We rent measuring equipment to survey and crop-research crews, who use it hard and send it back dusty. We want to add a hexacopter with a stabilised hyperspectral camera.

1. We need 150 a year. This is a premium product: days out of service hurt us more than the price.
2. The camera covers 400 to 1000 nm. From a hover at 100 m it must image a square at least 40 m wide within 10 seconds, without flying along.
3. It must look straight down while the aircraft leans up to 20° in any direction, and turn to any heading in flight without turning the aircraft.
4. It must hover for 18 minutes in still air with the camera.
5. No battery pack may exceed 100 Wh, so that crews can take the packs on passenger flights.
6. Take-off mass may not exceed 15.5 kg, which is our operating limit. We want to use the full payload within it.
7. The payload mounting carries 6 kg in all, camera and stabiliser included, at 2 g. Our accessories clamp to two round 12 mm rails, 147 mm apart, running fore and aft.
8. It must survive landings at three times its weight on firm ground, with the lens clear of the ground.
9. One person folds it without tools until it passes through an 0.8 m van door.
10. It works in dry, dusty fields at up to 35 °C.
11. The camera takes C-mount lenses (25.4 mm, 32 threads an inch, 17.526 mm from flange to image) and fits a 1/4-20 tripod screw for calibration.
12. Our depot must be able to change blades and legs with hand keys.
13. The maker is a precision machine shop that also moulds plastics. It can't make carbon-fibre parts.

## Design

**What the hover asks for**

I size for the full 15.5 kg. A landing at 3 g puts 15.5 × 9.81 × 3 / 2 = 228 N on each of two legs. The payload mounting sees 6 kg at 2 g, about 120 N.

My mass budget is 13.7 kg: aircraft 9.5, gimbal 2.7, camera 1.5. The detailed parts with their cables add up to about 15.4 kg, so I use that for flight. Each rotor then lifts 15.4 × 9.81 / 6 = 25 N. A 533 mm propeller should give 24 N at 3500 rpm and 51 N at 5100, for 1.2 N m. By proportion, hover takes 0.59 N m of the motor's rated 0.70, and full thrust is twice the weight. At about 376 rad/s that is 222 W a shaft, or, at 80% efficiency and with some 65 W for camera and electronics, about 1.7 kW from the batteries.

Eighteen minutes therefore need 510 Wh. Five packs of 100 Wh fall short and can't be paired. Six packs of 22.2 V and 4.5 Ah hold 599 Wh and make three series pairs at 44.4 V. They stand radially between the arms, where a hand reaches each latch.

**Arms that fold down by hand**

Carbon is ruled out, so the arms are drawn 6061 tube, 25 x 1 mm. A 20 x 1.5 tube would weigh 16% more and be a third less stiff. Full thrust bends the arm with 50 N × 368 mm = 18.4 N m, which is 42 MPa at the socket's mouth, and lifts the tip 2.2 mm.

Each arm turns down on a 6 mm pin. Thrust presses the socket's rear face against the bracket, so the hand-turned lock only keeps the arm from dropping. Folded, the front and rear pods hang about 20 mm above the ground. A much larger propeller would need longer arms and so longer legs, and I stop at 533 mm.

The rotors lean 3° sideways by turns. The sideways part of their thrust acts the same way as their reaction torque, so the aircraft answers better in yaw. A cross pin in each pod sets that angle, which is why the tubes are drilled in two hands.

Each blade pulls with an estimated 981 N at full speed. A 5 mm screw held only in the hub would bend to about 180 MPa. A clamp plate across the upper ends of both screws puts them in double shear, at about 105 MPa, and lets the two pulls cancel.

The hub is two 3 mm plates of 7075, 45 mm apart, with brackets and battery bays between them. Aluminium conducts, so the power board stands 8 mm clear of the lower plate.

**Legs out of the gimbal's way**

Fixed legs would be lighter. But the gimbal's beam and battery reach about 190 mm from the pan axis, and at that height lowered legs stand only some 166 mm out. To turn the camera to any heading, the legs must rise.

A servo turns a 13 mm crank through 184°. Lowered, the crank lies 4° past dead centre on a stop, so landing loads miss the gears. With the skid 121 mm outside its pivot, a leg takes 228 × 0.121 = 28 N m: 60 MPa in the 22 x 1.5 tube. The link sees about 28 / 0.015 = 1.9 kN, and its bow brings that to roughly 170 MPa, against 480 for 7075. I estimate 0.6 N m to move a leg, of the servo's rated 1.1.

**Keeping the picture still**

The two 12 mm rails hang on four silicone dampers under the arm brackets. A washer wider than the hole in each damper's cup holds the load if the rubber fails. With 30 N on each saddle, 72 mm from its hanger, a rail bends to 25 MPa.

Three axes carry the camera, driven directly by four like motor units, two of them on tilt. Gears would add play. Pan has a slip ring and turns endlessly; roll works over ±25°, tilt from +45° to -135°. The cradle weighs about 1.9 kg. If its mass centre is 15 mm off, it needs 1.9 × 9.81 × 0.015 = 0.28 N m of the tilt pair's 0.6. Sliding bars with red levers let the crew balance it. A lever and an index plunger release the whole gimbal.

**Scanning from a hover**

The camera sees one line at a time. I could sweep the whole camera with the tilt axis, but those motors would then have to scan and steady it at once. Instead the lens slides 10 mm on a ball guide in front of a fixed slit. With an 18.5 mm lens, 10 mm covers 10 / 18.5 × 100 = 54 m at 100 m, and at 1.4 mm/s it takes 7.1 s. The 9.6 mm slit covers 52 m the other way.

A blower draws air through foam filters and out through the computer's fins. A window seals the slit from dust.

**Making 150 a year**

Tubes are sawn, and drilled in jigs where screws or pins cross them. Hub plates are routed; brackets, gimbal links and camera ends are milled; motor units and optical parts are turned. The milled parts need open pockets and corner radii that a cutter can reach. Pods, blades, battery cases and cover come by the hundred or more, so moulds pay, and their walls get draft. Four small shapes are printed in ASA. The camera's sleeve is cut from an extruded section. Motors, bearings, electronics, optics, servos, dampers and levers are bought.

Each arm's leads run from the power board between two bays and through bracket, grommet and tube, with slack at the hinge. Loose loops cross roll and tilt.

Arms, bays and power board go on the lower plate first. The upper plate with its electronics closes the hub. Cover, locks, legs, dampers, rails and gimbal follow, and the batteries come last. A leg unit comes off by four screws, reached through holes in the upper plate, once its servo lead is unplugged. Blades come off from above. An arm is slower to change, because its plug lies inside the hub.

**Check against the brief**

- *Image:* 54 m by scan in 7.1 s. The 40 m square is met if the lens's image circle is at least 7.4 × √2 = 10.5 mm, which its maker's data must show before release. Across the scan, the slit gives 52 m, but the sensor must use at least 7.4 mm of it to reach 40 m; to be tested.
- *Spectrum:* lens, slit and grating are chosen for 400 to 1000 nm; to be tested.
- *Leaning 20°, any heading:* met, with ±25° in roll and more in tilt. With the legs down, pan is held within 45°.
- *Eighteen minutes:* 85% of the charge by calculation; to be tested in flight.
- *Packs:* 99.9 Wh each, met; the gimbal's own pack holds 23 Wh.
- *Take-off mass:* missed with full payload. With the camera alone I reach about 15.4 kg, which leaves 0.1 kg. That is too little to rely on before a built aircraft is weighed. With 6 kg on the rails it is about 17.2 kg. It would still hover, at 0.66 N m a motor, but outside your limit. The aluminium frame is part of the reason. The aircraft would have to lose 17.2 − 15.5 = 1.7 kg, and I see no cheap way to do that. So I ask you: is 15.5 − (15.4 − 4.2) = 4.3 kg on the rails enough in flight, or can your limit rise to 17.2 kg, with the legs sized again for it? At that mass hover takes about 2.0 kW, so the 510 Wh would last 15 minutes, not 18.
- *Payload mounting:* 25 MPa in the rails at 2 g, with the load on the gimbal's plate. The dampers, and accessories clamped to the middle of one rail, are to be tested. Rail size and spacing are met.
- *Landing:* a skid resting on both caps reaches 163 MPa, and the whole 228 N on one cap gives 326 MPa. Tube of 6061 yields at 240 MPa and would bend in that second case, so the skid tubes are 7075, which yields at 480 MPa; they cost more and weigh hardly more. By calculation the tube then holds in both cases. I estimate 255 MPa in the lower plate, of 480. The 8 mm crank shaft sees 0.95 kN × 8.9 mm, about 170 MPa, which is close to yield for its stainless steel. A drop test must confirm both, and a drop on one cap must prove tube, tee, leg and the leg's pivot pin. Even on both caps that 6 mm pin sees 0.95 kN × 10.8 mm, about 480 MPa, and its 303 stainless yields at about 240: missed. It must become a pin of hardened steel, whose thickness must be worked out for one cap too.
- *Lens clearance:* about 25 mm looking down, standing on flat ground, which is tight. At 3 g each skid bends by 114 × 238³ / (3 × 71,000 × 1331) = 5 mm. What caps, legs and dampers add must still be worked out, so clearance in a hard landing isn't shown. Turning the camera forward before touchdown raises the clearance to about 70 mm, under the gimbal's cable loop.
- *Folding:* about 0.7 x 0.6 m in plan, by hand, met.
- *Heat and dust:* I expect electronics and fins to run 35 to 37 K above the air, so about 72 °C on the hottest day; to be tested. Only the camera's air is filtered: the hub's fan and the rotor pods draw in dust, so they must be tested in it and cleaned between rentals. Rain isn't covered.
- *C-mount and 1/4-20:* threads and flange distance are met. The 1 mm window before the slit moves the focus back by about a third of its thickness, 0.34 mm, so the lens's flange stands 17.87 mm from the slit instead of 17.526; sharpness is to be tested.
- *Depot work:* met for blades and legs, but blades must be changed in weighed pairs and the rotor balanced again.
- *Volume and maker:* 150 a year suits these processes, and no part needs carbon fibre. Cost is not yet worked out, nor are repair times and spares, so I can't yet say how many days it will be out of service.

One more weak spot is balance: this camera can rise only 13 mm in its slots, which makes up for about 1.5 × 13 / 104 = 0.19 kg of extra lens. Anything heavier needs a counterweight, which isn't in the model yet.

design.py (build123d, millimetres) builds the pieces and their assembly, and ends with product, the parts list, where each made piece names the folder of its shop programs. Its other words: bodies: what moves as one, the first standing still; joins: how the copies of a body hold; joints: a tree, each at 0 in the pose drawn; stops: copies that meet at the end of a range; loops: pins that close a linkage; couples: gears, screws, belts and cables; followers: pushed along until they touch; springs: their two ends; cables: drawn only; order: each copy with the way it comes from, and how far; show: about six seconds of the product at work; stands: false if it is held, hung or bolted down; yearly: how many are made in a year; spec: the ratings, loads, sizes and flows of such a product; drives: what moves each axis; tools: tool points with their payload; balances: it walks, flies, swims or balances; tolerances: datums, sizes and fits that matter, by piece. Part 1 of 5:

FILE: design.py
"""Hexacopter with a three-axis gimbal and a lens-scanning hyperspectral camera. The nose points to -y."""

import functools
import math
from collections import defaultdict

from build123d import *


# Hub. Heights are from the top of the lower plate; radii from the centre.
HOVER = 429.2  # in flight, with the legs raised, the lens is its lowest point
PLATE, DECK = 3, 45  # plate thickness; room between the plates
HUB_FLAT, UPPER_FLAT, LOBE_TIP, LOBE_HALF, NOTCH_HALF = 152, 150, 172, 24, 17.5
SPACER_AT, SPACER_LOW, SPACER_HIGH = 48, 8, 35
POWER_BOARD_D, POWER_BOARD_T, POWER_BOARD_HOLE = 152, 2, 16
XT60_PINS, XT60_TABS, XT30_PINS = (1.85, 3.6, 2.7), (7.85, 6.75, 1.9), (3, 2.5, 1.8)  # XT60PW and XT30PW (2+2): from the plug's back, to each side, hole
XT60, XT30 = (18.2, 8, 4.5, 15.5, 8.4), (13, 7, 3, 14, 6)  # lengths of board half, cable half's grip and solder cups; width and height
BATTERY_PLUG_R, ARM_PLUG_R, DATA_PLUG_R = 28, 50, 69  # each cable half has 7 mm of free board behind it, to be pushed on
DATA_PLUG_ASIDE = {30: -15, 90: 15, 150: 15, 210: -15, 270: 15, 330: 15}  # degrees from each bay's line, away from the spacers
FEED_AT, BUS_AT, OWN_FEED_AT = (21, -37), (57, -13), (-57, -13)  # sockets for converter, flight controller and power module
CONVERTER_Y, CONVERTER_HOLES, MODULE_AT, GIMBAL_PLUG_Y = -62, [(-20, 0), (20, 0)], (-54, -30), -31
COVER_ROWS = [(0, 82, 25), (8, 81.3, 25), (20, 79, 25), (34, 70, 24), (43, 52, 20), (46, 36, 16)]  # height, half width, corner
COVER_WALL, GNSS_LANE = 1.6, 39.6
COVER_WELL, COVER_WELL_H = (3.6, 4.4), 50  # radius at floor and mouth
LEAD_NOTCHES = [(0, 0), (180, 0), (90, -GNSS_LANE), (90, GNSS_LANE), (270, 35)]  # the way each faces, and how far aside
CONTROLLER_Y, CONTROLLER, RADIO_Y, RADIO = -2, (64, 42, 19.5), 48, (68, 48, 21)
FAN_Y, FAN_T, FAN_HOLES = 12, 10, [(x, y) for x in (-16, 16) for y in (-16, 16)]  # a 40 mm fan under the roof blows down on both heat sinks
SINK, SINK_YS = (45, 36, 8), (1, 43)  # their fins run fore and aft, toward the vents
COVER_VENT, COVER_VENTS = (18, 3.2), [(x, 16) for x in range(-24, 25, 6)]  # at front and rear
PLATE_WINDOWS = {"lower": ((80, 141), 44, 22, 38), "upper": ((88, 140), 48, 17, 26)}  # from, to; half width; half of a spoke, and of one that bears a leg
BRIDGE_Y, BRIDGE_H, BRIDGE_HOLES = -48, 8, [(-32, 0), (32, 0)]

# Arm hinge and lock
PIVOT_R, PIVOT_H, DIHEDRAL, CANT, FOLD = 166, 12, 8, 3, 90
BRACKET_BACK, STOP_R, BRACKET_TIP = 141, 153.2, 174
FORK_OUT, FORK_IN, KNUCKLE_W = 43, 30.3, 30  # arms and legs share pin and bushes
PIN_D, BUSH_D, BUSH_L = 6, 8, KNUCKLE_W / 2  # the two bushes butt in the middle
LOCK_R, LOCK_T, LOCK_HALF, LOCK_TAIL, CATCH_D, CATCH_SEAT = 147, 4.4, 8.5, -16.5, 4, 7
DETENT_AT, DETENT_D, DETENT_L, DETENT_GAP = (-11, -1), 6, 7, 0.1  # a ball plunger in the lock's tail
DETENT_BALL, DETENT_HOLE = 5, 3.4  # shut, the ball lies 0.7 deep in the plate and lets go at 10 N on the finger rib
DOWEL_SEAT = 3.97  # reamed 5/32 inch, a press fit for the 4 mm dowels
KEY_PIN_D, KEY_PIN_L, KEY_PIN_SEAT = 3, 14, 2.98  # dowels that clock the gimbal and locate the tilt motors
SPRING_PIN_D = 3
SHOULDER_D, SHOULDER_L, SHOULDER_HOLE = 5, 8, 5.1  # locks and blades turn on like shoulder screws
BRACKET_TOP_HOLES = [(LOCK_R, -15), (LOCK_R, 15)]
BRACKET_LOW_HOLES = BRACKET_TOP_HOLES + [(156, -18.3), (156, 18.3)]
BRACKET_BLOCK, HARNESS_H = 7.5, 22  # the harness passes between the bracket's two screw blocks

# Arm, along it from the pivot
ARM_D, ARM_WALL, ARM_RISE, ARM_LENGTH = 25, 1, 20, 412
SOCKET_TOP, SOCKET_LUG, SOCKET_BLOCK, SOCKET_END, TUBE_START, ARM_BOLT = 35, 7, 22, 44, 6, 16
SOCKET_NOSE, SOCKET_WALL, GROMMET_Z, GROMMET = 26.5, 2.5, 16.75, (11, 8)  # under the stop nose the harness enters through a grommet: hole and bore
ANTENNA_AT, FIN_W, FIN_SIDE, FIN_DROP = 172, 14, 26, 64

# Pod, motor and propeller, from the point where arm and rotor axes cross
POD_R, POD_TOP, POD_RIM, POD_WALL, POD_DECK = 35.5, 15, -13, 2.1, 3
NECK_D, NECK_END, NECK_SEAT, NECK_LUG, NECK_BOLTS = 30, -86, -52, 5.2, [(-79, -19), (-68, -19)]
POD_BOSS_R, POD_BOSS_ANGLES, ESC_TOP, ESC_T, PHASES_AT = 27, (90, 210, 330), -3, 1.6, -14.5
POD_PIN, LAMP, LAMP_Z = -60, (17, 11), -2.5  # a spring pin through neck and tube sets the cant and keeps the pod on
SLEEVE_D, SLEEVE_FLANGE = 6, (9, 1)  # the motor's screws clamp metal sleeves, not the nylon deck
MOTOR_D, MOTOR_H, MOTOR_SQUARE = 66, 27, 25  # 6010 outrunner: four M4 on a 25 mm square
PROP_D, PROP_PITCH, BLADE_BOLT, ROOT_T, PROP_HUB_T, PROP_CLAMP_T = 533, 178, 21, 4.4, 4, 3
PROP_HUB_HOLES, PROP_POST_D, PROP_PAD, PROP_PAD_D = [(0, -8.5), (0, 8.5)], 6.5, 8, 14  # the clamp is screwed down on two posts, and each blade lies on a pad
BLADE_SHOULDER, BLADE_SEAT, WASHER_T = 10, 2, 0.5  # the shoulder is fitted in hub and clamp: 981 N at 5100 rpm bend it to 105 MPa, in double shear
SHOULDER_POSITION = 0.05  # the zone for the shoulders' holes in hub and clamp, so that any clamp fits any hub
PROP_POST = PROP_PAD + ROOT_T + WASHER_T
BLADE_ROWS = [(28, 17, 3.8, 0), (38, 18, 3.8, 0), (52, 26, 3.9, 0.45), (72, 40, 3.9, 0.9), (96, 48, 3.7, 1), (130, 46, 3.3, 1),
              (165, 40, 2.9, 1), (200, 33, 2.5, 1), (230, 25, 2.1, 1), (252, 17, 1.8, 1), (PROP_D / 2, 7, 1.3, 1)]  # radius, chord, thickness, share of pitch angle and camber
BLADE_CAMBER = 0.05  # of the chord: 24 N at 3500 rpm, 51 N and 1.2 N m at 5100 rpm
BLADE_EDGE, NECK_EDGE = 0.7, 2.4  # the trailing edge, and the same at the neck
BLADE_FOLD = 124  # to either side, until its neck meets a post
BLADE_HEADINGS = (60, 25, 120, 35, 85, 35)

# Battery, along its own radius
BATTERY_IN, BATTERY_OUT, BATTERY_W, BATTERY_H, BATTERY_WALL, BATTERY_END = 92, 200, 90, 41.6, 1.3, 2
BAY_FLOOR, BAY_WALL, BAY_BACK, BAY_LIP, BAY_TONGUE = 3, 2.7, 89, 154, 160
BAY_NOTCH = 12  # the wall without the latch is notched down to this
BAY_RAMP, PACK_NOSE = (5, 2.2), 1.5  # lead-ins: the floor's length and drop, the lid's chamfer
LATCH_PLAY, LATCH_REACH, LATCH_NOSE = 0.4, 3.9, 10.5  # the barb covers 3 mm of the pack's tapered end
EJECTOR_Z, EJECTOR_D, EJECTOR_L = 7, 6, 12
RIB_Y, RIB_W, RIB_H, RIB_L = 20, 2, 2.6, 30  # the key under the pack; upside down it meets the upper plate, 50 mm before the blades
BAY_HOLES = [(145, -50.6), (145, 50.6)]
BATTERY_MID = BAY_FLOOR + BATTERY_H / 2
BUTTON_AT, BUTTON_D, LAMPS_AT = 21, 14, (-30, -21, -12, -3)
CONNECTOR, CONNECTOR_IN, BLADE_IN, CELL_LEADS = (36, 16), 3, 4.4, [(-8, 0), (8, 0)]
SIGNAL_BLADES, SIGNAL_IN = (-3, 0, 3), 3  # CAN high, CAN low and their ground, which mate last
CELL_PAD, CELL_L, CELL_W, CELL_Z, CELL_WRAP = 2.7, 94, 82, (-17, 16.9), (12, 92)  # foam, squeezed by about a third
DRAFT = 0.5

# GNSS masts
MASTS = [(0, -126, -90, "Front mast"), (55, 95, 90, "Rear mast"), (-55, 95, 90, "Rear mast")]  # place, way it folds, tube
MAST_D, MAST_LENGTHS = 6, {"Front mast": 137, "Rear mast": 127}
FOOT_BASE, MAST_KNUCKLE, MAST_SEAT, FOOT_HALF, FOOT_HOLES = 6, 10, 8, 9, [(-7, 0), (7, 0)]
MAST_PIVOT = FOOT_BASE + MAST_KNUCKLE / 2
PUCK_D, PUCK_H, HOLDER_T = 61, 11, 2.5

# Landing gear
LEG_X, LEG_H, LEG_RAISED, LEG_SWING, LEG_LENGTH = 140, -42.5, 9, 82, 414
LEG_D, LEG_WALL, LEG_START, LEG_BOLT, TEE_SEAT, TEE_END, TEE_BOLT = 22, 1.5, 10, 15, -12, -42, (-34, -18.5)
TEE_PIN, TEE_PIN_D = -22, 4  # a spring pin through tee and leg keeps the skid square and on
SKID_D, SKID_LENGTH, CAP_D, CAP_SEAT, CAP_BORE = 16, 540, 30, 24, 15.2
LEG_LEVER, LINK_LENGTH, LINK_T, LINK_GAP, EYE_D, CRANK_HUB = 20, 38, 8, 8.4, 12, 17
CRANK_SHAFT, SHAFT_FLAT, CRANK_BUSH, SERVO_STAND, LINK_HOLE = 8, 3.5, (10, 6), 12, PIN_D + 0.02
LINK_SEAT, FORK_LEAD = PIN_D - 0.03, 0.5  # the link's pins are pressed into holder and cranks, whose edges are chamfered to enter the channel
CRANK_T, CRANK_MID = (KNUCKLE_W - LINK_GAP) / 2, (KNUCKLE_W + LINK_GAP) / 4
LOWERED = 184  # past dead centre, where the aircraft's weight presses the cranks on their stop
CRANK_R = LEG_LEVER * math.sin(math.radians(LEG_SWING / 2))  # half a turn from dead centre to dead centre
SERVO_X, SERVO_H = LEG_X - LINK_LENGTH, LEG_H + LEG_LEVER * math.cos(math.radians(LEG_SWING / 2))
SERVO_HOLES = [(x, z) for x in (-14, 34) for z in (-5, 5)]  # standard servo: 40 x 20 case, holes 48 x 10
RETRACT_HOLES, RETRACT_ROOF = [(x, y) for x in (88, 136) for y in (-18.3, 18.3)], -8  # between the battery bays, under holes in the upper plate
SPRING_PIN, SPRING_Y, SPRING_D, SPRING_WIRE, SPRING_COILS, SPRING_FREE = (163, -20), -8, 9, 1.2, 96, 130
COLLAR_AT, COLLAR_W, COLLAR_HOOK = 188, 8, 18

# Payload rails
RAIL_X, POST_Y = LOCK_R * math.cos(math.radians(60)), LOCK_R * math.sin(math.radians(60))  # the dampers hang under four hinge brackets
RAIL_D, RAIL_H, RAIL_ENDS, CROSS_D, CROSS_Y, CORNER_W = 12, -61, (-177, 153), 10, (-170, 146), 14
CUP_D, CUP_NECK, CUP_H, HANGER_FOOT = 26, 11, 35, 9
POST_D, POST_L, DAMPER_D, DAMPER_LIP, POST_WASHER = 8, 24, 20, 2.5, 1.5  # the cup's roof presses the damper on a washer that is wider than its hole
CUP_BORE, CUP_ROOF, CUP_HOLE, CUP_SPIGOT = 23, 2, 13, 7
SADDLE_Y, SADDLE_HOLES = 55, [(-10.5, 0), (10.5, 0)]
SPIGOT_D, SPIGOT_H, RELEASE_D, RELEASE_HOLE_R, RELEASE_ANGLES, RELEASE_LUG = 42, 10, 66, 27, (0, 55, 125, 180), -42
RELEASE_MID, GROOVE_R, SAFETY_SEAT = -4.75, 18.8, 31.5  # an index plunger snaps into a groove of the spigot
RELEASE_KEY = 24.8, [155]  # radius and angle of the dowel that lets the spigot in at one heading only
INDEX_M, INDEX_THREAD, INDEX_BODY, INDEX_PIN, INDEX_STROKE = 6, 9, 13, 3, 3.5

# Gimbal motor unit, from the housing's front face
UNIT_D, HOUSING_L, SHIELD_T, MOUNT_T, CAP_T = 56, 20, 5, 10, 3
UNIT_L = HOUSING_L + SHIELD_T
STATOR_D, STATOR_Z = 43, (7.5, 18.3)
BEARING_D, BEARING_OD, BEARING_W, BEARING_Z = 17, 26, 5, (0, HOUSING_L)  # 6803
PRELOAD_SPRING = (25.8, 21.6, 1)  # outside, bore, fitted height: it pushes the front bearing's outer ring, which slides in its seat, with 80 N
SECTOR_R, SPOKE_W, HOUSING_SKIN, HOUSING_FRONT = (15, 26.6), 6, 1.5, 4
STOP_PIN_R, STOP_PIN_D, STOP_PIN_L = 18, 4, 8  # hard stops of roll and tilt: a dowel in the flange runs in a groove of the housing
STOP_GROOVE, STOP_SWING = (4.6, 3), 110  # its width and depth; how far the shaft turns to each side of its middle
STOP_SEATS = {"roll": -17.5, "tilt": 17.5}  # degrees on the flange; the groove's middle faces the roll seat
TILT_CLOCKING = {"left": 0, "right": -90}  # of the two shafts, so that the left motor stops the tilt at -145 degrees and the right one at 55
SHAFT_BORE, SHAFT_END, FLANGE_D, FLANGE_Z, PILOT_D = 12.9, 30.5, 44, (-5.5, -0.5), 20
FLANGE_HOLES = [(x, y) for x in (-12, 12) for y in (-12, 12)]
UNIT_HOLE_R, ENCODER_HOLES, ENCODER_Z, LEAD_HOLE = 24.5, [(-12, -12), (12, 12)], (31.3, 32.5), (0, 17)
PAN_TOP_T, PAN_LEAD, SLIP_HOLES, SLIP_L = 13, (0, 14.8), [(-9.5, 0), (9.5, 0)], 39
SLIP_D, SLIP_STUB, DOG_PLAY = 12.4, (9, 6, 5.5), 0.4  # the capsule; its rotor's stub: diameter, across the flats, length; the play to each side in the drive dog
RING_NUT_D, RING_NUT_T = 25, 4

# Gimbal links
PAN_H = RAIL_H + RAIL_D / 2 - SPIGOT_H - PAN_TOP_T - UNIT_L
PAN_HUB_H = (-145, PAN_H + FLANGE_Z[1])
BEAM_W, BEAM_H, BEAM_WALL, BEAM_Y, BEAM_AT = 30, 25, 2, (34, 190), -128.5
PAN_HUB_W = BEAM_W + 9
BEAM_BOLTS, POWER_HOLE, POWER_HOLE_D = [(44, BEAM_AT + 6.5), (62, BEAM_AT - 6.5)], 42, 13
PACK_PAD, PACK_W, PACK_Y, PACK_H = -32, 40, (-186, -40), (-147, -109)
PACK_CATCH, PACK_CATCH_X, PACK_ROOF = (-52, BEAM_AT), -30, -50  # an index plunger holds the battery under the holder's roof
PACK_HOLES = [(-10.5, BEAM_AT), (10.5, BEAM_AT)]
ROLL_H, COLUMN_Y, COLUMN_W, COLUMN_T = -297, 116, 40, 36
COLUMN_CLAMP, COLUMN_LEVER, COLUMN_SLIT, BEAM_PLAY = 10.5, 4.2, 6.4, 0.2  # the slit wall above the beam, and the lever's height in it
BEAM_STOPS = [(y, BEAM_AT + 6.5) for y in (COLUMN_Y - 7, COLUMN_Y + COLUMN_T + 23)]  # bolts that let the column slide 4 mm forward and 20 back, for the pan balance
BEAM_HOLE = COLUMN_Y + COLUMN_T / 2 + 10  # the leads go down here, in the middle of that travel
COLUMN_WALL, COLUMN_RING, COLUMN_HOLES = 1.8, 7, [(x, z) for x in (-15.5, 15.5) for z in (38, 112)]
BOX_W, BOX_T, BOX_Z, BOX_R, LID_T = 44, 40, (-21, 124), 6, 1
BOX_LID_HOLES = [(x, z) for x in (-17.5, 17.5) for z in (BOX_Z[0] + 4.5, BOX_Z[1] - 4.5)]
TILT_Y, TILT_X, ROLL_POSE, TILT_POSE = -52, 86.5, 5, 3
YOKE_BACK = COLUMN_Y - UNIT_L + FLANGE_Z[0] - TILT_Y
YOKE_H, YOKE_BAR, YOKE_ARM, YOKE_START, TANG_END = 34, 14, 18, 31, 72
YOKE_OUT, YOKE_CHANNEL = TILT_X + UNIT_L + MOUNT_T, YOKE_BACK - 8.5
YOKE_WALL, YOKE_PAD = 1.6, (22, 5)  # the pad for the roll motor's flange: half width, thickness
TANG_HOLES, TANG_PINS = [(y, z) for y in (40, 60) for z in (-10, 10)], [(50, -7.5), (50, 7.5)]
YOKE_LID_HOLES = [(s * x, y) for s in (-1, 1) for x, y in ((YOKE_OUT - 14, 50), (YOKE_PAD[0] - 3.5, YOKE_BACK - 2.5))]
SIDE_T, SIDE_H, SIDE_Y = 10, 18, (-108, 66)
SIDE_X = TILT_X + FLANGE_Z[0] - SIDE_T / 2
BAR_HALF, BAR_H, FRONT_BAR_T, REAR_BAR_T, BASE_CLAMP_Z, CHEEK_X = 86, 30, 10, 16, -56, 27
SENSOR_Z, SENSOR_HOLES, SENSOR_LUG = 38, [(-12, 0), (12, 0)], (24, 45)  # above the tilt axis, against the weight of the optics
BAR_WINDOW = 25  # between the two rods of each crossbar
BALANCE_Z, BALANCE_SLIDE = -4, 19.5  # where the camera's two screws stand in their slots, and how far they slide: the camera can rise 13 mm

# Camera, from the middle of its underside
CAMERA_W, CAMERA_D, CAMERA_H, CAMERA_R, CAMERA_WALL = 100, 108, 195, 7, 1.2
CAMERA_AT = (0, -18, -104)  # from the crossing of roll and tilt
END_T, END_RIM, FIXING_Z, FIXING_T, DRAW = 4, 2.5, 60, 3, 0.4  # DRAW: left open, so that screws press what they should
RODS = [(x, y) for x in (-41.5, 41.5) for y in (-45, 45)]
LOWER_ROD, UPPER_ROD, PC_HOLES_Z = 6, 7, (84, 179)
LENS_AT, SCAN, FINDER_AT = (15, 14), 10, (-28, 16)
C_MOUNT, C_PITCH, C_FLANGE = 25.4, 25.4 / 32, 17.526  # C-mount: 1 inch x 32, flange to image
LENS_FLANGE, LENS_BOSS = -1.34, 31
SLIT_Z = LENS_FLANGE + C_FLANGE + 0.34  # the 1 mm window before the slit moves the focus back by a third of its thickness
BARREL_D, BARREL_BORE, BARREL_Z, BARREL_LIP, OPTICS_Z, SPACER_L = 35, 28, (22, 117), 1.5, 32, 16
OPTICS_SPRING, GRATING_KEY_Z, GRATING_KEY_R, ADAPTER_GROOVE_R = 1.5, 78, 12.8, 13.2
FOCUS_D, FOCUS_Z, FOCUS_SCREW_Z = 41, (107, 120), 111.5  # the detector stands on its upper end
HOOD, HOOD_Z, HOOD_WINDOW = (41, 29), 7.9, 18  # 0.4 above the lens holder's baffle, whose hole it covers over the whole scan
INLETS, INLET_FOAM = [(14, -48), (-14, 39.5), (-14, 48)], (40, 8, 3)
SIDE_VENT, SIDE_VENTS = (10, 3.2), [(-39, 122 + 8.5 * k) for k in range(6)]
REAR_VENT, REAR_VENTS, WALL_FOAM = (46, 4.2), [(11, z) for z in (152, 160, 169, 177)], (52, 16, 3)  # the air from these passes the detector first
CLAMP_T, CLAMP_HOLES = 8, [(-26, 6), (26, 6)]
GUIDE_Y, GUIDE_TOP, GUIDE_HOLES = -15, 14, [(7.5, -15), (27.5, -15)]
SLIDER_HOLES = [(x, y) for x in (-5, 5) for y in (-7.5, 7.5)]  # MGN9C
SCREW_Y, SCREW_Z, STEPPER_X, STEPPER_T = -33.5, 14.5, -12, 5
STEPPER_HOLES = [(y, z) for y in (-8, 8) for z in (-8, 8)]  # NEMA 8
STEPPER_FEET = [(STEPPER_X + STEPPER_T / 2, SCREW_Y + y) for y in (-12.5, 12.5)]
FINDER_FEET, HOME_AT = [(FINDER_AT[0] - 8, FINDER_AT[1] + y) for y in (-16, 16)], (33.5, -39)
SCAN_BOARD, SCAN_BOARD_Y, SCAN_BOARD_HOLES = (70, 30, 1.6), -35, [(-30, 0), (30, 0)]
SCAN_SOCKETS = [(-21, -9.5), (-19, 9.5), (22, 9.5)]  # supply, stepper, home switch
JACK_AT, SIGNAL_AT, PORT_WINDOW = (-8, 12), (-29, -36), ((-34, -16), (120, 158))  # the window leaves room round the lowest plugs' mouldings
COOLER_Y, FINS_X, FINS_Z, GASKET_T = 3, (-32.4, -18), (160, 187), 4  # the blower drives the case's air through the PC's fins and out of the top
BLOWER, BLOWER_EAR, BLOWER_HOLES = (60, 10), 3.2, [(-26, -26), (26, 26)]
JACK_PLUG, SIGNAL_PLUG = (9, 18, 20), (6, 8, 15)  # right-angle plugs, which pass under the yoke: thickness, height, reach
CAMERA_CONVERTER_AT = (10, 33)  # under the top
TILT_Z = -CAMERA_AT[2]
SHOE_T, SHOE_HOLES = 6, [(0, TILT_Z - 40), (0, TILT_Z + 40)]
MOUNT_W, MOUNT_PLATE_T, MOUNT_HOLES = 40, 9, [(x, TILT_Z + z) for x in (-13, 13) for z in (-58, 28)]
REAR_BAR_Y = CAMERA_AT[1] + CAMERA_D / 2 + REAR_BAR_T + 1  # its back face

PITCH = {2: 0.4, 2.5: 0.45, 3: 0.5, 4: 0.7, 6: 1, 6.35: 1.27, 8: 1.25, 17: 1, C_MOUNT: C_PITCH}
CLEAR = {2: 2.4, 2.5: 2.9, 3: 3.4, 4: 4.5}
SLIT, BUSH_HOLE = 2.8, 4.2  # of milled clamps; for a cable bush
CUT, ACROSS, SIDE = Mode.SUBTRACT, Plane.YZ, Plane.XZ  # ACROSS is y, z and depth x; SIDE is x, z and depth -y
CENTRE = [(0, 0)]


# Features. Each sketches on a plane and adds to, or cuts from, the part being built. A size stands for a centred span.

def span(size):
    return size if isinstance(size, tuple) else (-size / 2, size / 2)


def polar(r, angles, about=(0, 0)):
    return [(about[0] + r * math.cos(math.radians(a)), about[1] + r * math.sin(math.radians(a))) for a in angles]


def moved(points, by):
    return [(x + by[0], y + by[1], *rest) for x, y, *rest in points]


def spun(points, angles):
    """The points repeated about the centre."""
    return [(*tuple(Vector(x, y).rotate(Axis.Z, a))[:2], *rest) for a in angles for x, y, *rest in points]


def both_sides(points):
    """Half an outline and its mirror image about the second axis."""
    return points + [(-x, *rest) for x, *rest in reversed(points)]


def raise_sketch(sketch, z, on, mode, draft=0):
    z0, z1 = span(z)
    base = on.offset(z0).location * sketch
    extrude(base, abs(z1 - z0), dir=on.z_dir * math.copysign(1, z1 - z0), taper=draft, mode=mode)


def block(x, y, z, r=0, on=Plane.XY, mode=Mode.ADD, draft=0):
    (x0, x1), (y0, y1) = sorted(span(x)), sorted(span(y))
    with BuildSketch() as face:
        with Locations(((x0 + x1) / 2, (y0 + y1) / 2)):
            RectangleRounded(x1 - x0, y1 - y0, r) if r else Rectangle(x1 - x0, y1 - y0)
    raise_sketch(face.sketch, z, on, mode, draft)


def discs(d, at, z, on=Plane.XY, mode=Mode.ADD):
    with BuildSketch() as face:
        with Locations(*at):
            Circle(d / 2)
    raise_sketch(face.sketch, z, on, mode)


def holes(d, at, z, on=Plane.XY):
    discs(d, at, z, on, CUT)


def slots(length, width, at, z, angle=0, on=Plane.XY, mode=CUT):
    with BuildSketch() as face:
        with Locations(*at):
            SlotOverall(length, width, rotation=angle)
    raise_sketch(face.sketch, z, on, mode)


def outline(points, rounds=(), blend=0):
    """A polygon whose corners (x, y, radius) are rounded, joined to circles (x, y, d) with blends in the corners that they make."""
    area = sum(a[0] * b[1] - b[0] * a[1] for a, b in zip(points, points[1:] + points[:1]))
    with BuildSketch() as face:
        Polygon(*[p[:2] for p in (points if area > 0 else points[::-1])], align=None)
        for radius in {p[2] for p in points if len(p) > 2}:
            corners = [Vector(*p[:2]) for p in points if p[2:] == (radius,)]
            fillet([v for v in face.vertices() if any((Vector(v) - c).length < 1e-4 for c in corners)], radius)
        before = [Vector(v) for v in face.vertices()]
        for x, y, d in rounds:
            with Locations((x, y)):
                Circle(d / 2)
        if blend:
            fillet([v for v in face.vertices() if all((Vector(v) - b).length > 1e-4 for b in before)
                    and any(e.geom_type == GeomType.LINE and e.distance_to(v) < 1e-5 for e in face.edges())], blend)
    return face.sketch


def prism(points, z, on=Plane.XY, mode=Mode.ADD, draft=0, rounds=(), blend=0):
    raise_sketch(outline(points, rounds, blend), z, on, mode, draft)


def hexagon(flats, z, mode=Mode.ADD):
    prism(polar(flats / math.sqrt(3), range(0, 360, 60)), z, mode=mode)


def turned(profile, at=CENTRE, on=Plane.XY, mode=Mode.ADD):
    """A profile of (radius, height) revolved about the plane's normal at each place."""
    section = Plane.XZ.location * outline(profile)
    for x, y in at:
        frame = on.location * Pos(x, y)
        revolve(frame * section, Axis(frame.position, on.z_dir), mode=mode)


def seat(d, at, z, on=Plane.XY, lead=0.4):
    """A bore with a lead-in at its mouth, z[0]."""
    inward = math.copysign(lead, z[1] - z[0])
    turned([(0, z[0]), (d / 2 + lead, z[0]), (d / 2, z[0] + inward), (d / 2, z[1]), (0, z[1])], at, on, CUT)


def bored(d, at, z, on=Plane.XY, lead=0.4):
    """A through bore with a lead-in at each end."""
    (low, high), r = span(z), d / 2
    turned([(0, low), (r + lead, low), (r, low + lead), (r, high - lead), (r + lead, high), (0, high)], at, on, CUT)


def chamfer_ends(part, axis, size):
    faces = part.faces().sort_by(axis)
    chamfer(faces[0].outer_wire().edges() + faces[-1].outer_wire().edges(), size)


def tapped(m, at, z, on=Plane.XY):
    """A blind thread from z[0] to z[1], drilled two pitches deeper."""
    holes(m, at, z, on)
    holes(m - PITCH[m], at, (z[1], z[1] + math.copysign(2 * PITCH[m], z[1] - z[0])), on)


def sunk(at, z, m=3):
    """A hole for a countersunk screw (ISO 10642) whose head lies at z[0]."""
    seat(CLEAR[m], at, z, lead=1.12 * m - CLEAR[m] / 2)


def counterbored(m, at, z, depth, on=Plane.XY):
    holes(CLEAR[m], at, z, on)
    holes({2: 4.3, 2.5: 5, 3: 6.2, 4: 8}[m], at, (z[0], z[0] + math.copysign(depth, z[1] - z[0])), on)


def tube(d, wall, length):
    """Plain tube along z."""
    discs(d, CENTRE, (0, length))
    holes(d - 2 * wall, CENTRE, (0, length))


def windows(at, size, z, on, r=2):
    """Square-cornered guideways with a drilled relief in each corner."""
    for x, y in at:
        block((x - size[0] / 2, x + size[0] / 2), (y - size[1] / 2, y + size[1] / 2), z, on=on, mode=CUT)
        holes(2 * r + 0.2, [(x + i * size[0] / 2, y + j * size[1] / 2) for i in (-1, 1) for j in (-1, 1)], z, on)


def sectors(z, quarters=(0, 90, 180, 270)):
    """Pockets in a gimbal motor's drum. They leave its skin, a hub, and a spoke at each screw."""
    with BuildSketch() as face:
        Circle(SECTOR_R[1])
        Circle(SECTOR_R[0], mode=CUT)
        for angle in (-45, 45):
            Rectangle(UNIT_D, SPOKE_W, rotation=angle, mode=CUT)
        fillet([v for v in face.vertices() if abs(v.Y) > 1], 3.2)
    for pocket in face.faces():
        if round(math.degrees(math.atan2(pocket.center().Y, pocket.center().X))) % 360 in quarters:
            raise_sketch(pocket, z, Plane.XY, CUT)


ARM_ANGLES, BAY_ANGLES = range(0, 360, 60), range(30, 360, 60)
SPACERS = [(x, y) for x in (-SPACER_AT, SPACER_AT) for y in (-SPACER_AT, SPACER_AT)]
UNIT_HOLES = polar(UNIT_HOLE_R, range(45, 360, 90))
POD_BOSSES = polar(POD_BOSS_R, POD_BOSS_ANGLES)
MOTOR_HOLES = [(x * MOTOR_SQUARE / 2, y * MOTOR_SQUARE / 2) for x in (-1, 1) for y in (-1, 1)]
POSTS = [(x, y) for x in (-RAIL_X, RAIL_X) for y in (-POST_Y, POST_Y)]
SADDLES = [(x, y) for x in (-RAIL_X, RAIL_X) for y in (-SADDLE_Y, SADDLE_Y)]
MAST_HOLES = [p for x, y, way, _ in MASTS for p in moved(spun(FOOT_HOLES, [way]), (x, y))]
FOLDED = math.radians(FOLD - DIHEDRAL)
NOTCH_R = PIVOT_R - (SOCKET_LUG - PIVOT_H * math.cos(FOLDED)) / math.sin(FOLDED)  # the folded socket lies against this edge


# Hub

def hexagon_edge(flat, across):
    """How far out along an arm a hexagon's edge lies, so far to the side."""
    return flat / math.cos(math.radians(30)) - across * math.tan(math.radians(30))


def plate_window(plate, angle):
    """Under or over a battery, between the spokes that lead to two arms."""
    (start, end), widest, spoke, leg_spoke = PLATE_WINDOWS[plate]
    lean, sides = math.radians(30), []
    for s in (-1, 1):
        half = leg_spoke if (angle + s * 30) % 180 == 0 else spoke
        edge, knee = lambda x: (x * math.sin(lean) - half) / math.cos(lean), (widest * math.cos(lean) + half) / math.sin(lean)
        side = [(start, edge(start)), (knee, widest), (end, widest)] if knee < end - 12 else [(start, edge(start)), (end, min(edge(end), widest))]
        sides += [(x, s * y, 6) for x, y in side[::-s]]
    return spun(sides, [angle])


def make_lower_plate():
    half = [(NOTCH_R, NOTCH_HALF, 2.2), (LOBE_TIP, NOTCH_HALF, 2), (LOBE_TIP, LOBE_HALF, 3), (hexagon_edge(HUB_FLAT, LOBE_HALF), LOBE_HALF, 4)]
    lobe = [(x, -y, r) for x, y, r in reversed(half)] + half
    with BuildPart() as part:
        prism(spun(lobe, ARM_ANGLES), (-PLATE, 0))
        for angle in BAY_ANGLES:
            prism(plate_window("lower", angle), (-PLATE, 0), mode=CUT)
        holes(28, CENTRE, (-PLATE, 0))  # cable way
        sunk(spun(BRACKET_LOW_HOLES, ARM_ANGLES) + SPACERS, (-PLATE, 0))
        sunk(spun(RETRACT_HOLES, (0, 180)) + moved(CONVERTER_HOLES, (0, CONVERTER_Y)), (0, -PLATE))
        holes(CLEAR[3], spun(BAY_HOLES, BAY_ANGLES), (-PLATE, 0))
        holes(CLEAR[4], POSTS, (-PLATE, 0))
    return part.part


def make_upper_plate():
    edge = STOP_R - 0.2
    half = (hexagon_edge(UPPER_FLAT, 0) - edge) / math.tan(math.radians(30))
    with BuildPart() as part:
        prism(spun([(edge, -half, 8), (edge, half, 8)], ARM_ANGLES), (0, PLATE))
        for angle in (30, 90, 150, 210, 330):
            prism(plate_window("upper", angle), (0, PLATE), mode=CUT)
        for s in (-1, 1):
            prism([(s * 14, -90, 6), (s * 31, -90, 6), (s * 48, -119, 6), (s * 48, -140, 6), (s * 14, -140, 6)], (0, PLATE), mode=CUT)  # beside the front mast
        slots(36, 20, [(-56, 0), (56, 0)], (0, PLATE), 90)  # cable ways
        holes(CLEAR[3], spun(BRACKET_TOP_HOLES, ARM_ANGLES) + SPACERS, (0, PLATE))
        holes(SHOULDER_HOLE, polar(LOCK_R, ARM_ANGLES), (0, PLATE))
        holes(DETENT_HOLE, spun(moved([DETENT_AT], (LOCK_R, 0)), ARM_ANGLES), (0, PLATE))
        holes(7.5, spun(RETRACT_HOLES, (0, 180)), (0, PLATE))  # for the retract units' screws and their key
        sunk(MAST_HOLES + moved(BRIDGE_HOLES, (0, BRIDGE_Y)), (0, PLATE))
    return part.part


def make_power_board():
    with BuildPart() as part:
        discs(POWER_BOARD_D, CENTRE, (0, POWER_BOARD_T))
        holes(3.2, SPACERS, (0, POWER_BOARD_T))
        holes(POWER_BOARD_HOLE, CENTRE, (0, POWER_BOARD_T))
        for r, (back, aside, d), angles in ((BATTERY_PLUG_R, XT60_PINS, BAY_ANGLES), (BATTERY_PLUG_R, XT60_TABS, BAY_ANGLES), (ARM_PLUG_R, XT30_PINS, ARM_ANGLES)):
            holes(d, spun([(r + back, -aside), (r + back, aside)], angles), (0, POWER_BOARD_T))
    return part.part


COVER_TOP = COVER_ROWS[-1][0]


def cover_body(wall):
    rows = [(z - wall * (z / COVER_TOP) ** 2, flat - wall, r - wall) for z, flat, r in COVER_ROWS]
    return Solid.make_loft([Pos(0, 0, z) * outline([(*p, r) for p in polar(hexagon_edge(flat, 0), ARM_ANGLES)]).wire() for z, flat, r in rows])


def lead_notches(mode):
    for angle, aside in LEAD_NOTCHES:
        slots(14, 7, [(aside, 0)], (70, 100), 90, ACROSS.rotated((0, 0, angle)), mode)


def make_top_cover():
    """A six-sided dome over the flight electronics, with four tapered screw wells. The fan draws in through its roof and blows out at front and rear."""
    outside, inside, (floor, mouth), top = cover_body(0), cover_body(COVER_WALL), COVER_WELL, COVER_WELL_H
    roof = (COVER_TOP - 2 * COVER_WALL, COVER_TOP + 1)
    with BuildPart() as part:
        add(inside)
        turned([(0, 0), (floor + COVER_WALL, 0), (mouth + COVER_WALL, top), (0, top)], SPACERS, mode=CUT)
    with BuildPart() as shell:
        add(outside)
        add(part.part, mode=CUT)
        turned([(0, 0), (CLEAR[3] / 2, 0), (CLEAR[3] / 2, PLATE), (floor, PLATE), (mouth, top), (0, top)], SPACERS, mode=CUT)
        lead_notches(CUT)
        for s in (-1, 1):
            slots(*COVER_VENT, COVER_VENTS, (s * 70, s * 100), 90, SIDE)
        for y in range(-15, 16, 5):
            slots(2 * math.sqrt(18.5 ** 2 - y ** 2), 3.2, [(0, FAN_Y + y)], roof)
        holes(CLEAR[3], moved(FAN_HOLES, (0, FAN_Y)), roof)
    return shell.part


def make_sensor_bridge():
    """Carries the two spare inertial units."""
    with BuildPart() as part:
        block(72, 28, (0, BRIDGE_H), 4)
        block(56, 30, (0, BRIDGE_H - 2), mode=CUT)
        holes(3, BRIDGE_HOLES, (0, BRIDGE_H))
    return part.part


SOCKET_FOOT, EJECTOR_SEAT = 17, BAY_BACK + BAY_WALL - EJECTOR_L


def dovetail(start, end, play=0):
    """In plan, where the battery socket drops into the bay's back wall. It widens toward the pack, which cannot push it out."""
    neck, flare = 14 + play, BAY_BACK + 1
    half = [(start, neck), (flare, neck), (end, neck + end - flare)]
    return half + [(x, -y) for x, y in reversed(half)]


def make_battery_bay():
    """A tray with a ramp and a keyway in its floor. One side wall runs on as a latch arm: a thumb bends it aside, and the ejector pushes the pack out of its socket."""
    inner, tip, catch, back = BATTERY_W / 2 + 0.3, BATTERY_OUT + LATCH_NOSE, BATTERY_OUT + LATCH_PLAY, BAY_BACK + BAY_WALL
    outer, barb, (run, drop), way = inner + BAY_WALL, BATTERY_W / 2 - LATCH_REACH, BAY_RAMP, RIB_W / 2 + 0.8
    keyway = [(BATTERY_IN + 1.4, way), (BAY_TONGUE - run - 1, way), (BAY_TONGUE + 1, way + 2.5)]
    with BuildPart() as part:
        prism([(BAY_BACK, -outer, 5), (tip, -outer), (tip, outer), (BAY_BACK, outer, 5)], (0, DECK), draft=DRAFT)
        block((back, tip + 10), 2 * inner, (BAY_FLOOR, DECK + 1), 0.8, mode=CUT, draft=-DRAFT)
        slit = [(tip + 10, inner - 0.05), (BAY_LIP, inner - 0.05), (BAY_LIP, inner - 3), (BAY_TONGUE, inner - 3)]
        prism(slit + [(x, -y) for x, y in reversed(slit)], (-1, BAY_FLOOR + 1), mode=CUT, draft=-DRAFT)
        prism([(BAY_TONGUE - run, BAY_FLOOR), (BAY_TONGUE, BAY_FLOOR - drop), (BAY_TONGUE, BAY_FLOOR)], 2 * inner - 3, SIDE, CUT)
        prism(moved(keyway + [(x, -y) for x, y in reversed(keyway)], (0, RIB_Y)), (-0.1, BAY_FLOOR + 1), mode=CUT, draft=-DRAFT)
        prism([(catch, inner + 1.2), (catch, barb), (catch + 1.1, barb), (tip - 0.6, inner + 1.2)], (0, DECK), draft=DRAFT)
        prism([(BATTERY_OUT - 5, 0.4 - inner), (BATTERY_OUT, -1 - inner), (BATTERY_OUT, -1 - outer), (tip + 1, -1 - outer), (tip + 1, 0.4 - inner)], (-0.1, DECK), mode=CUT, draft=-DRAFT)
        prism([(UPPER_FLAT, DECK + 0.1), (BAY_LIP + 16, 38), (tip + 1, 36), (tip + 1, DECK + 0.1)], 2 * outer + 2, SIDE, CUT)
        block((BAY_BACK + 9, BAY_LIP - 10), 78, (-0.1, BAY_FLOOR + 1), 6, mode=CUT, draft=-DRAFT)
        prism([(BAY_BACK + 12, DECK + 1), (BAY_BACK + 18, BAY_NOTCH, 5), (BAY_LIP - 17, BAY_NOTCH, 5), (BAY_LIP - 14, DECK + 1)], (inner - 2, outer + 1), SIDE, CUT)
        prism(dovetail(BAY_BACK - 1, BAY_BACK + 4, 0.1), (SOCKET_FOOT, DECK + 1), mode=CUT, draft=-DRAFT)
        block((EJECTOR_SEAT - 2, back - 0.5), EJECTOR_D + 4, (0, EJECTOR_Z + EJECTOR_D / 2 + 2), 2, draft=DRAFT)
        holes(EJECTOR_D + 0.1, [(0, EJECTOR_Z)], (EJECTOR_SEAT, back + 1), ACROSS)
        turned([(0, 0), (3.3, 0), (3.1, 10), (0, 10)], BAY_HOLES)
        turned([(0, 0), (1.1, 0), (1.2, 10), (0, 10)], BAY_HOLES, mode=CUT)
    return part.part


def make_battery_case():
    """Along x from its open end, centred on its section."""
    length = BATTERY_OUT - BATTERY_IN - BATTERY_END
    with BuildPart() as part:
        block(BATTERY_W, BATTERY_H, (0, length), 3, ACROSS, draft=DRAFT)
        block((RIB_Y - RIB_W / 2, RIB_Y + RIB_W / 2), (-BATTERY_H / 2 - RIB_H, 1 - BATTERY_H / 2), (0, RIB_L), on=ACROSS, draft=DRAFT)
        block(BATTERY_W - 2 * BATTERY_WALL, BATTERY_H - 2 * BATTERY_WALL, (0, length - BATTERY_END), 1.9, ACROSS, CUT, DRAFT)
        holes(BUTTON_D, [(BUTTON_AT, 0)], (length - BATTERY_END, length), ACROSS)
        slots(9, 2.6, [(y, 0) for y in LAMPS_AT], (length - BATTERY_END, length), 90, ACROSS)
    return part.part


def make_battery_lid():
    """Welded to the case, which its lip locates."""
    w, h = BATTERY_W - 2 * BATTERY_WALL - 0.3, BATTERY_H - 2 * BATTERY_WALL - 0.2
    with BuildPart() as part:
        block(w, BATTERY_H, (-BATTERY_END, 0), 1.6, ACROSS)
        for s in (-1, 1):
            edge = s * BATTERY_H / 2
            prism([(-BATTERY_END, edge - s * PACK_NOSE), (PACK_NOSE - BATTERY_END, edge), (-BATTERY_END, edge)], BATTERY_W, SIDE, CUT)
        block(w, h, (0, 2.5), 1.9, ACROSS, draft=1)
        block(w - 2.6, h - 2.6, (0, 2.5), 0.6, ACROSS, CUT, -1)
        block(*CONNECTOR, (-BATTERY_END, 0), 2, ACROSS, CUT)
    return part.part


def make_mast_foot():
    """The thumb screw's collar passes through the near cheek and presses the knuckle on the far one."""
    gap = MAST_KNUCKLE + 0.1
    with BuildPart() as part:
        prism(both_sides([(11, 0), (11, FOOT_BASE), (6, FOOT_BASE, 3.2), (6, MAST_PIVOT + 6, 5)]), 2 * FOOT_HALF, SIDE)
        block(24, gap, (FOOT_BASE, 20), mode=CUT)
        holes(3, FOOT_HOLES, (0, FOOT_BASE))
        holes(6.2, [(0, MAST_PIVOT)], (0, FOOT_HALF), SIDE)
        holes(3, [(0, MAST_PIVOT)], (-FOOT_HALF, 0), SIDE)
    return part.part


def make_mast_knuckle():
    """Its square heel stands on the foot when upright; its front lies on the foot when folded."""
    half, top = MAST_KNUCKLE / 2, MAST_SEAT + 14
    with BuildPart() as part:
        prism([(-half, -half), (half, -half, half), (half, top), (-half, top)], MAST_KNUCKLE, SIDE)
        seat(MAST_D + 0.1, CENTRE, (top, MAST_SEAT))
        holes(3.2, CENTRE, MAST_KNUCKLE, SIDE)
    return part.part


def make_front_mast():
    with BuildPart() as part:
        tube(MAST_D, 1, MAST_LENGTHS["Front mast"])
    return part.part


def make_rear_mast():
    with BuildPart() as part:
        tube(MAST_D, 1, MAST_LENGTHS["Rear mast"])
    return part.part


def make_puck_holder():
    """A five-spoked wheel under the GNSS puck."""
    with BuildPart() as part:
        discs(PUCK_D, CENTRE, (0, HOLDER_T))
        holes(PUCK_D - 8, CENTRE, (0, HOLDER_T))
        for angle in range(0, 360, 72):
            prism(spun([(0, -3), (PUCK_D / 2 - 2, -2), (PUCK_D / 2 - 2, 2), (0, 3)], [angle]), (0, HOLDER_T))
        turned([(0, HOLDER_T), (7, HOLDER_T), (7, 0), (5.4, 0), (5.1, -10), (0, -10)])
        turned([(0, 0), (MAST_D / 2 + 0.02, 0), (MAST_D / 2 + 0.12, -9.6), (MAST_D / 2 + 0.5, -10), (0, -10)], mode=CUT)
    return part.part

# Arm

def make_hinge_bracket():
    """In the hub's frame. The upper screw block is the stop that takes the thrust."""
    gap = (BRACKET_BLOCK, DECK - BRACKET_BLOCK)
    with BuildPart() as part:
        prism([(BRACKET_BACK, 0), (BRACKET_TIP, 0, 3), (BRACKET_TIP, 19, 6), (STOP_R + 5, DECK, 4), (BRACKET_BACK, DECK)], FORK_OUT, SIDE)
        block((STOP_R, BRACKET_TIP), FORK_IN, (0, DECK), mode=CUT)
        block((BRACKET_BACK - 10, STOP_R - 3.5), gap, FORK_OUT, 3.2, SIDE, CUT)
        prism([(STOP_R + 0.3, 9.5, 3.2), (PIVOT_R + 1.5, 23, 3.2), (STOP_R + 0.3, DECK + 1, 3.2)], FORK_OUT, SIDE, CUT)
        block(FORK_IN, gap, (BRACKET_BACK, STOP_R), 5.2, ACROSS, CUT)  # for the harness
        bored(PIN_D, [(PIVOT_R, PIVOT_H)], FORK_OUT, SIDE)
        tapped(3, BRACKET_LOW_HOLES[2:], (0, 8))
        for z in ((0, gap[0] + 3), (gap[1] - 3, DECK)):
            holes(3, BRACKET_TOP_HOLES, z)
            holes(4, [(LOCK_R, 0)], z)
    return part.part


def make_arm_socket():
    """From the pivot, x along the arm. The nose's rear face stands upright when the arm is raised. Folded, the harness lies on the round lug and bends into its grommet by 9 mm."""
    lean = math.radians(DIHEDRAL)
    rear = lambda w: (STOP_R - PIVOT_R + w * math.sin(lean)) / math.cos(lean)
    lug, wall, under = SOCKET_LUG, TUBE_START - SOCKET_WALL, ARM_RISE - ARM_D / 2 - 2
    with BuildPart() as part:
        prism([(rear(SOCKET_TOP), SOCKET_TOP), (rear(SOCKET_NOSE), SOCKET_NOSE, 1.5), (wall, SOCKET_NOSE, 3.1), (wall, lug, 3.1), (-lug, lug, lug - 0.1), (-lug, -lug, lug - 0.1),
               (SOCKET_BLOCK - 7.5, -lug, 2), (SOCKET_BLOCK, under - 1.2), (SOCKET_BLOCK, SOCKET_TOP)], KNUCKLE_W, SIDE)
        block(KNUCKLE_W, (-lug - 13, SOCKET_TOP), (-20, SOCKET_BLOCK), 12, ACROSS, Mode.INTERSECT)
        discs(ARM_D + 3, [(0, ARM_RISE)], (SOCKET_BLOCK, SOCKET_END), ACROSS)
        seat(ARM_D + 0.1, [(0, ARM_RISE)], (SOCKET_END, TUBE_START), ACROSS)
        holes(GROMMET[0], [(0, GROMMET_Z)], (wall, TUBE_START), ACROSS)
        bored(BUSH_D, CENTRE, KNUCKLE_W, SIDE)
        prism([(lug - 0.5, 2 - lug, 3.1), (SOCKET_BLOCK - 8.6, 2 - lug, 3.1), (SOCKET_BLOCK - 2.3, under, 3.1), (lug - 0.5, under, 3.1)], KNUCKLE_W, SIDE, CUT)
        holes(CLEAR[3], [(ARM_BOLT, ARM_RISE)], KNUCKLE_W, SIDE)
        seat(DOWEL_SEAT, CENTRE, (SOCKET_TOP, SOCKET_TOP - CATCH_SEAT))
    return part.part


def make_pivot_pin():
    """From under its head; the groove is for a DIN 6799 clip, size 5."""
    r, groove = PIN_D / 2 - 0.015, FORK_OUT + 0.1
    with BuildPart() as part:
        turned([(0, 2), (4.1, 2), (4.5, 1.6), (4.5, 0), (r, 0), (r, -groove), (2.5, -groove), (2.5, -groove - 0.8), (r, -groove - 0.8),
                (r, -groove - 2.4), (r - 0.5, -groove - 2.9), (0, -groove - 2.9)])
    return part.part


CATCH_OUT = PIVOT_R - (DECK + PLATE - PIVOT_H) * math.tan(math.radians(DIHEDRAL)) + CATCH_D / 2 / math.cos(math.radians(DIHEDRAL)) - LOCK_R
LOCK_OPEN = math.degrees(math.acos((LOCK_HALF + 2.75) / BRACKET_TOP_HOLES[1][1]))  # its flank meets a screw head


def make_arm_lock():
    """A hook that swings round the socket's catch pin, with a rib for the fingers and a boss for the detent."""
    nose, slot, boss, floor = CATCH_OUT + 6, CATCH_D / 2 + 0.02, DETENT_D / 2 + 1.7, DETENT_GAP + DETENT_L
    with BuildPart() as part:
        prism([(LOCK_TAIL, -6.4, 3), (-4, -LOCK_HALF, 6), (nose, -LOCK_HALF, 3), (nose, LOCK_HALF, 4), (LOCK_TAIL, LOCK_HALF, 3)], (0, LOCK_T), draft=DRAFT)
        prism([(7.5, -LOCK_HALF - 1), (CATCH_OUT - 0.4, -LOCK_HALF - 1), (CATCH_OUT + 0.05, -2), (CATCH_OUT + 0.05, slot, 1), (10.5, slot, 1)], (-0.1, LOCK_T + 0.1), mode=CUT, draft=-DRAFT)
        block((-12, nose - 3), (LOCK_HALF - 2.7, LOCK_HALF - 0.2), (LOCK_T - 1, LOCK_T + 10), 1, draft=DRAFT)
        turned([(0, LOCK_T), (boss, LOCK_T), (boss - 0.1, floor + 1.7, 1), (0, floor + 1.7)], [DETENT_AT])
        seat(DETENT_D - 0.06, [DETENT_AT], (0, floor), lead=0.3)
        holes(SHOULDER_D + 0.2, CENTRE, (0, LOCK_T))
    return part.part


def pin_plane(cant):
    """Across the arm tube, along the pod's pin."""
    return SIDE.rotated((0, 0, cant))


def arm_tube(cant):
    """The hole for the pod's pin is turned from the root's by the rotor's cant."""
    with BuildPart() as part:
        tube(ARM_D, ARM_WALL, ARM_LENGTH + NECK_SEAT - TUBE_START)
        holes(CLEAR[3], [(0, ARM_BOLT - TUBE_START)], ARM_D, SIDE)
        holes(SPRING_PIN_D + 0.1, [(0, ARM_LENGTH + POD_PIN - TUBE_START)], ARM_D + 1, pin_plane(cant))
    return part.part


def make_arm_tube():
    return arm_tube(CANT)


def make_mirrored_arm_tube():
    return arm_tube(-CANT)


def make_antenna_holder():
    """A slit ring on the side arm, with a fin that passes beside the leg. z lies along the arm."""
    ring = ARM_D + 7
    with BuildPart() as part:
        prism([(4, -8), (14, 6), (FIN_SIDE + 6, -34, 20), (FIN_SIDE + 6, -FIN_DROP), (FIN_SIDE - 6, -FIN_DROP), (FIN_SIDE - 8, -34, 20)], FIN_W, rounds=[(0, 0, ring)])
        block((-24, -12), 11, FIN_W, 1)
        holes(ARM_D + 0.1, CENTRE, FIN_W)
        block((-25, 0), 2, FIN_W, mode=CUT)
        holes(CLEAR[3], [(-20, 0)], 11, SIDE)
        holes(6.2, [(FIN_SIDE, 0)], (FIN_DROP, FIN_DROP - 12), SIDE)
    return part.part


def clamp_lug(side_view, screw):
    """The first feature of a moulded clamp: a lug with draft, NECK_LUG thick to each side at the screw's height."""
    prism(side_view, 4 * NECK_LUG, SIDE)
    prism(both_sides([(NECK_LUG - 0.11, screw - 10), (NECK_LUG + 0.11, screw + 10), (NECK_LUG + 0.11, 0)]), 200, ACROSS, Mode.INTERSECT)


def make_motor_pod(drilled=True):
    """A cup for the speed controller, with a slit neck that clamps the arm tube. The motor's bell draws air up through cover, heat sink and deck."""
    inner, neck, under = POD_R - POD_WALL, NECK_D / 2, POD_TOP - POD_DECK
    (first, drop), (second, _) = NECK_BOLTS
    with BuildPart() as part:
        clamp_lug([(NECK_END + 1.5, -10), (NECK_END + 1.7, drop - 4.5, 3), (second + 5, drop - 4.5, 4), (NECK_SEAT - 2, -10)], drop)
        turned([(0, POD_TOP), (POD_R - 0.3, POD_TOP, 2), (POD_R, 0), (POD_R - 0.2, POD_RIM), (0, POD_RIM)])
        turned([(0, NECK_END), (neck, NECK_END), (neck, NECK_SEAT + 2), (neck - 2.6, -POD_R + 1), (neck - 2.6, -POD_R + 6), (0, -POD_R + 6)], on=ACROSS)
        turned([(0, POD_RIM), (inner, POD_RIM), (inner - 0.4, under, 1), (0, under)], mode=CUT)
        turned([(0, ESC_TOP), (3, ESC_TOP), (3.2, under + 1), (0, under + 1)], POD_BOSSES)
        turned([(0, ESC_TOP), (1.25, ESC_TOP), (1.05, under - 1.5), (0, under - 1.5)], POD_BOSSES, mode=CUT)
        seat(ARM_D + 0.05, CENTRE, (NECK_END, NECK_SEAT), ACROSS, 0.5)
        turned([(0, NECK_SEAT), (10.4, NECK_SEAT), (9.6, -POD_R + 5), (0, -POD_R + 5)], on=ACROSS, mode=CUT)
        prism([(-0.9, 0), (0.9, 0), (1.15, drop - 5), (-1.15, drop - 5)], (NECK_END, NECK_SEAT - 1), ACROSS, CUT)
        holes(SLEEVE_D, MOTOR_HOLES, (under, POD_TOP))
        for angle in POD_BOSS_ANGLES:
            slots(18, 4.5, polar(26, [angle + 60]), (under, POD_TOP), angle + 150)  # air outlets
        slots(12, 6, [(PHASES_AT, 0)], (under, POD_TOP), 90)  # phase leads
        holes(CLEAR[3], NECK_BOLTS, 3 * NECK_LUG, SIDE)
        slots(LAMP[0] + 0.1, LAMP[1] + 0.1, [(0, LAMP_Z)], (inner - 2, POD_R + 1), 90, ACROSS)
        if drilled:
            holes(SPRING_PIN_D, [(POD_PIN, 0)], NECK_D + 1, SIDE)
    return part.part


def make_pod_cover():
    """A dished, vented floor whose three posts hold the speed controller."""
    low, top = POD_RIM - 2, ESC_TOP - ESC_T
    with BuildPart() as part:
        turned([(0, low + 3), (18.5, low + 3), (21.5, low), (POD_R - 1.4, low), (POD_R - 0.2, low + 1.2), (POD_R - 0.2, POD_RIM), (22.3, POD_RIM), (19.3, low + 5), (0, low + 5)])
        turned([(0, POD_RIM), (4.9, POD_RIM), (4.7, top), (0, top)], POD_BOSSES)
        turned([(0, low), (3.3, low), (3.1, top - 2), (1.6, top - 2), (1.6, top), (0, top)], POD_BOSSES, mode=CUT)
        turned([(3, low + 3), (3.3, low + 1), (5, low + 1), (5.3, low + 3)])
        for angle in range(0, 360, 30):
            slots(10, 2.6, polar(12.5, [angle]), (low, low + 6), angle)
    return part.part


BLADE_BOLTS = polar(BLADE_BOLT, (0, 180))


def propeller_plate(thickness):
    prism(both_sides([(4, -13, 10), (BLADE_BOLT + 7.5, -6, 5.5), (BLADE_BOLT + 7.5, 6, 5.5), (4, 13, 10)]), (0, thickness))


def make_propeller_hub():
    """Each blade screw's shoulder stands in a fitted seat, over 6 mm of thread."""
    with BuildPart() as part:
        propeller_plate(PROP_HUB_T)
        discs(PROP_PAD_D, BLADE_BOLTS, (0, PROP_PAD))
        discs(PROP_POST_D, PROP_HUB_HOLES, (0, PROP_POST))
        seat(8, CENTRE, (0, PROP_HUB_T))
        holes(CLEAR[3], PROP_HUB_HOLES, (0, PROP_POST))
        holes(4, BLADE_BOLTS, (0, PROP_PAD))
        seat(SHOULDER_D, BLADE_BOLTS, (PROP_PAD, PROP_PAD - BLADE_SEAT), lead=0.3)
    return part.part


def make_propeller_clamp(reamed=True):
    """Ties the heads of both blade screws together, so that the blades' pulls cancel in it."""
    with BuildPart() as part:
        propeller_plate(PROP_CLAMP_T)
        slots(26, 8, CENTRE, (0, PROP_CLAMP_T))
        holes(CLEAR[3], PROP_HUB_HOLES, (0, PROP_CLAMP_T))
        if reamed:
            holes(SHOULDER_D, BLADE_BOLTS, (0, PROP_CLAMP_T))
    return part.part


def blade_stations(hand):
    """For each row, from nose to tail: points of the mean line, each with half the thickness there."""
    for r, chord, thickness, share in BLADE_ROWS:
        twist, edge = share * math.atan(PROP_PITCH / (2 * math.pi * r)), NECK_EDGE + share * (BLADE_EDGE - NECK_EDGE)
        station = []
        for angle in range(0, 91, 15):
            aft = 1 - math.cos(math.radians(angle))
            ahead, arch = (0.5 - aft) * chord, share * BLADE_CAMBER * chord * (4 * aft * (1 - aft) - 0.5)
            half = 1.3 * thickness * math.sqrt(aft) * (1 - aft) + edge / 2 * aft ** 2
            station.append((Vector(r - BLADE_BOLT, hand * ahead * math.cos(twist), ahead * math.sin(twist) + arch), Vector(0, 0, half)))
        yield station


def blade(hand):
    """From its bolt. hand 1 lifts when it turns anticlockwise seen from above. Blades are weighed and fitted in pairs within 0.1 g, and each rotor is balanced."""
    sections = []
    for station in blade_stations(hand):
        skin = [mean + half for mean, half in reversed(station)] + [mean - half for mean, half in station[1:]]
        sections.append(Wire([Edge.make_spline(skin, parameters=list(range(len(skin)))), Edge.make_line(skin[-1], skin[0])]))
    with BuildPart() as part:
        add(Solid.make_loft(sections))
        prism([(-10, -10, 8), (14, -10, 2), (14, 10, 2), (-10, 10, 8)], ROOT_T)
        holes(SHOULDER_D + 0.2, CENTRE, ROOT_T)
    return part.part


def make_left_blade():
    return blade(1)


def make_right_blade():
    return blade(-1)


# Landing gear

CRANK_STOP = polar((EYE_D + CATCH_D) / 2, [LOWERED - 110], polar(CRANK_R, [LOWERED - 180], (SERVO_X, SERVO_H))[0])[0]
LEVER_ANGLE = 90 + LEG_SWING / 2 - LEG_RAISED
LEVER_PIN = polar(LEG_LEVER, [LEVER_ANGLE])[0]
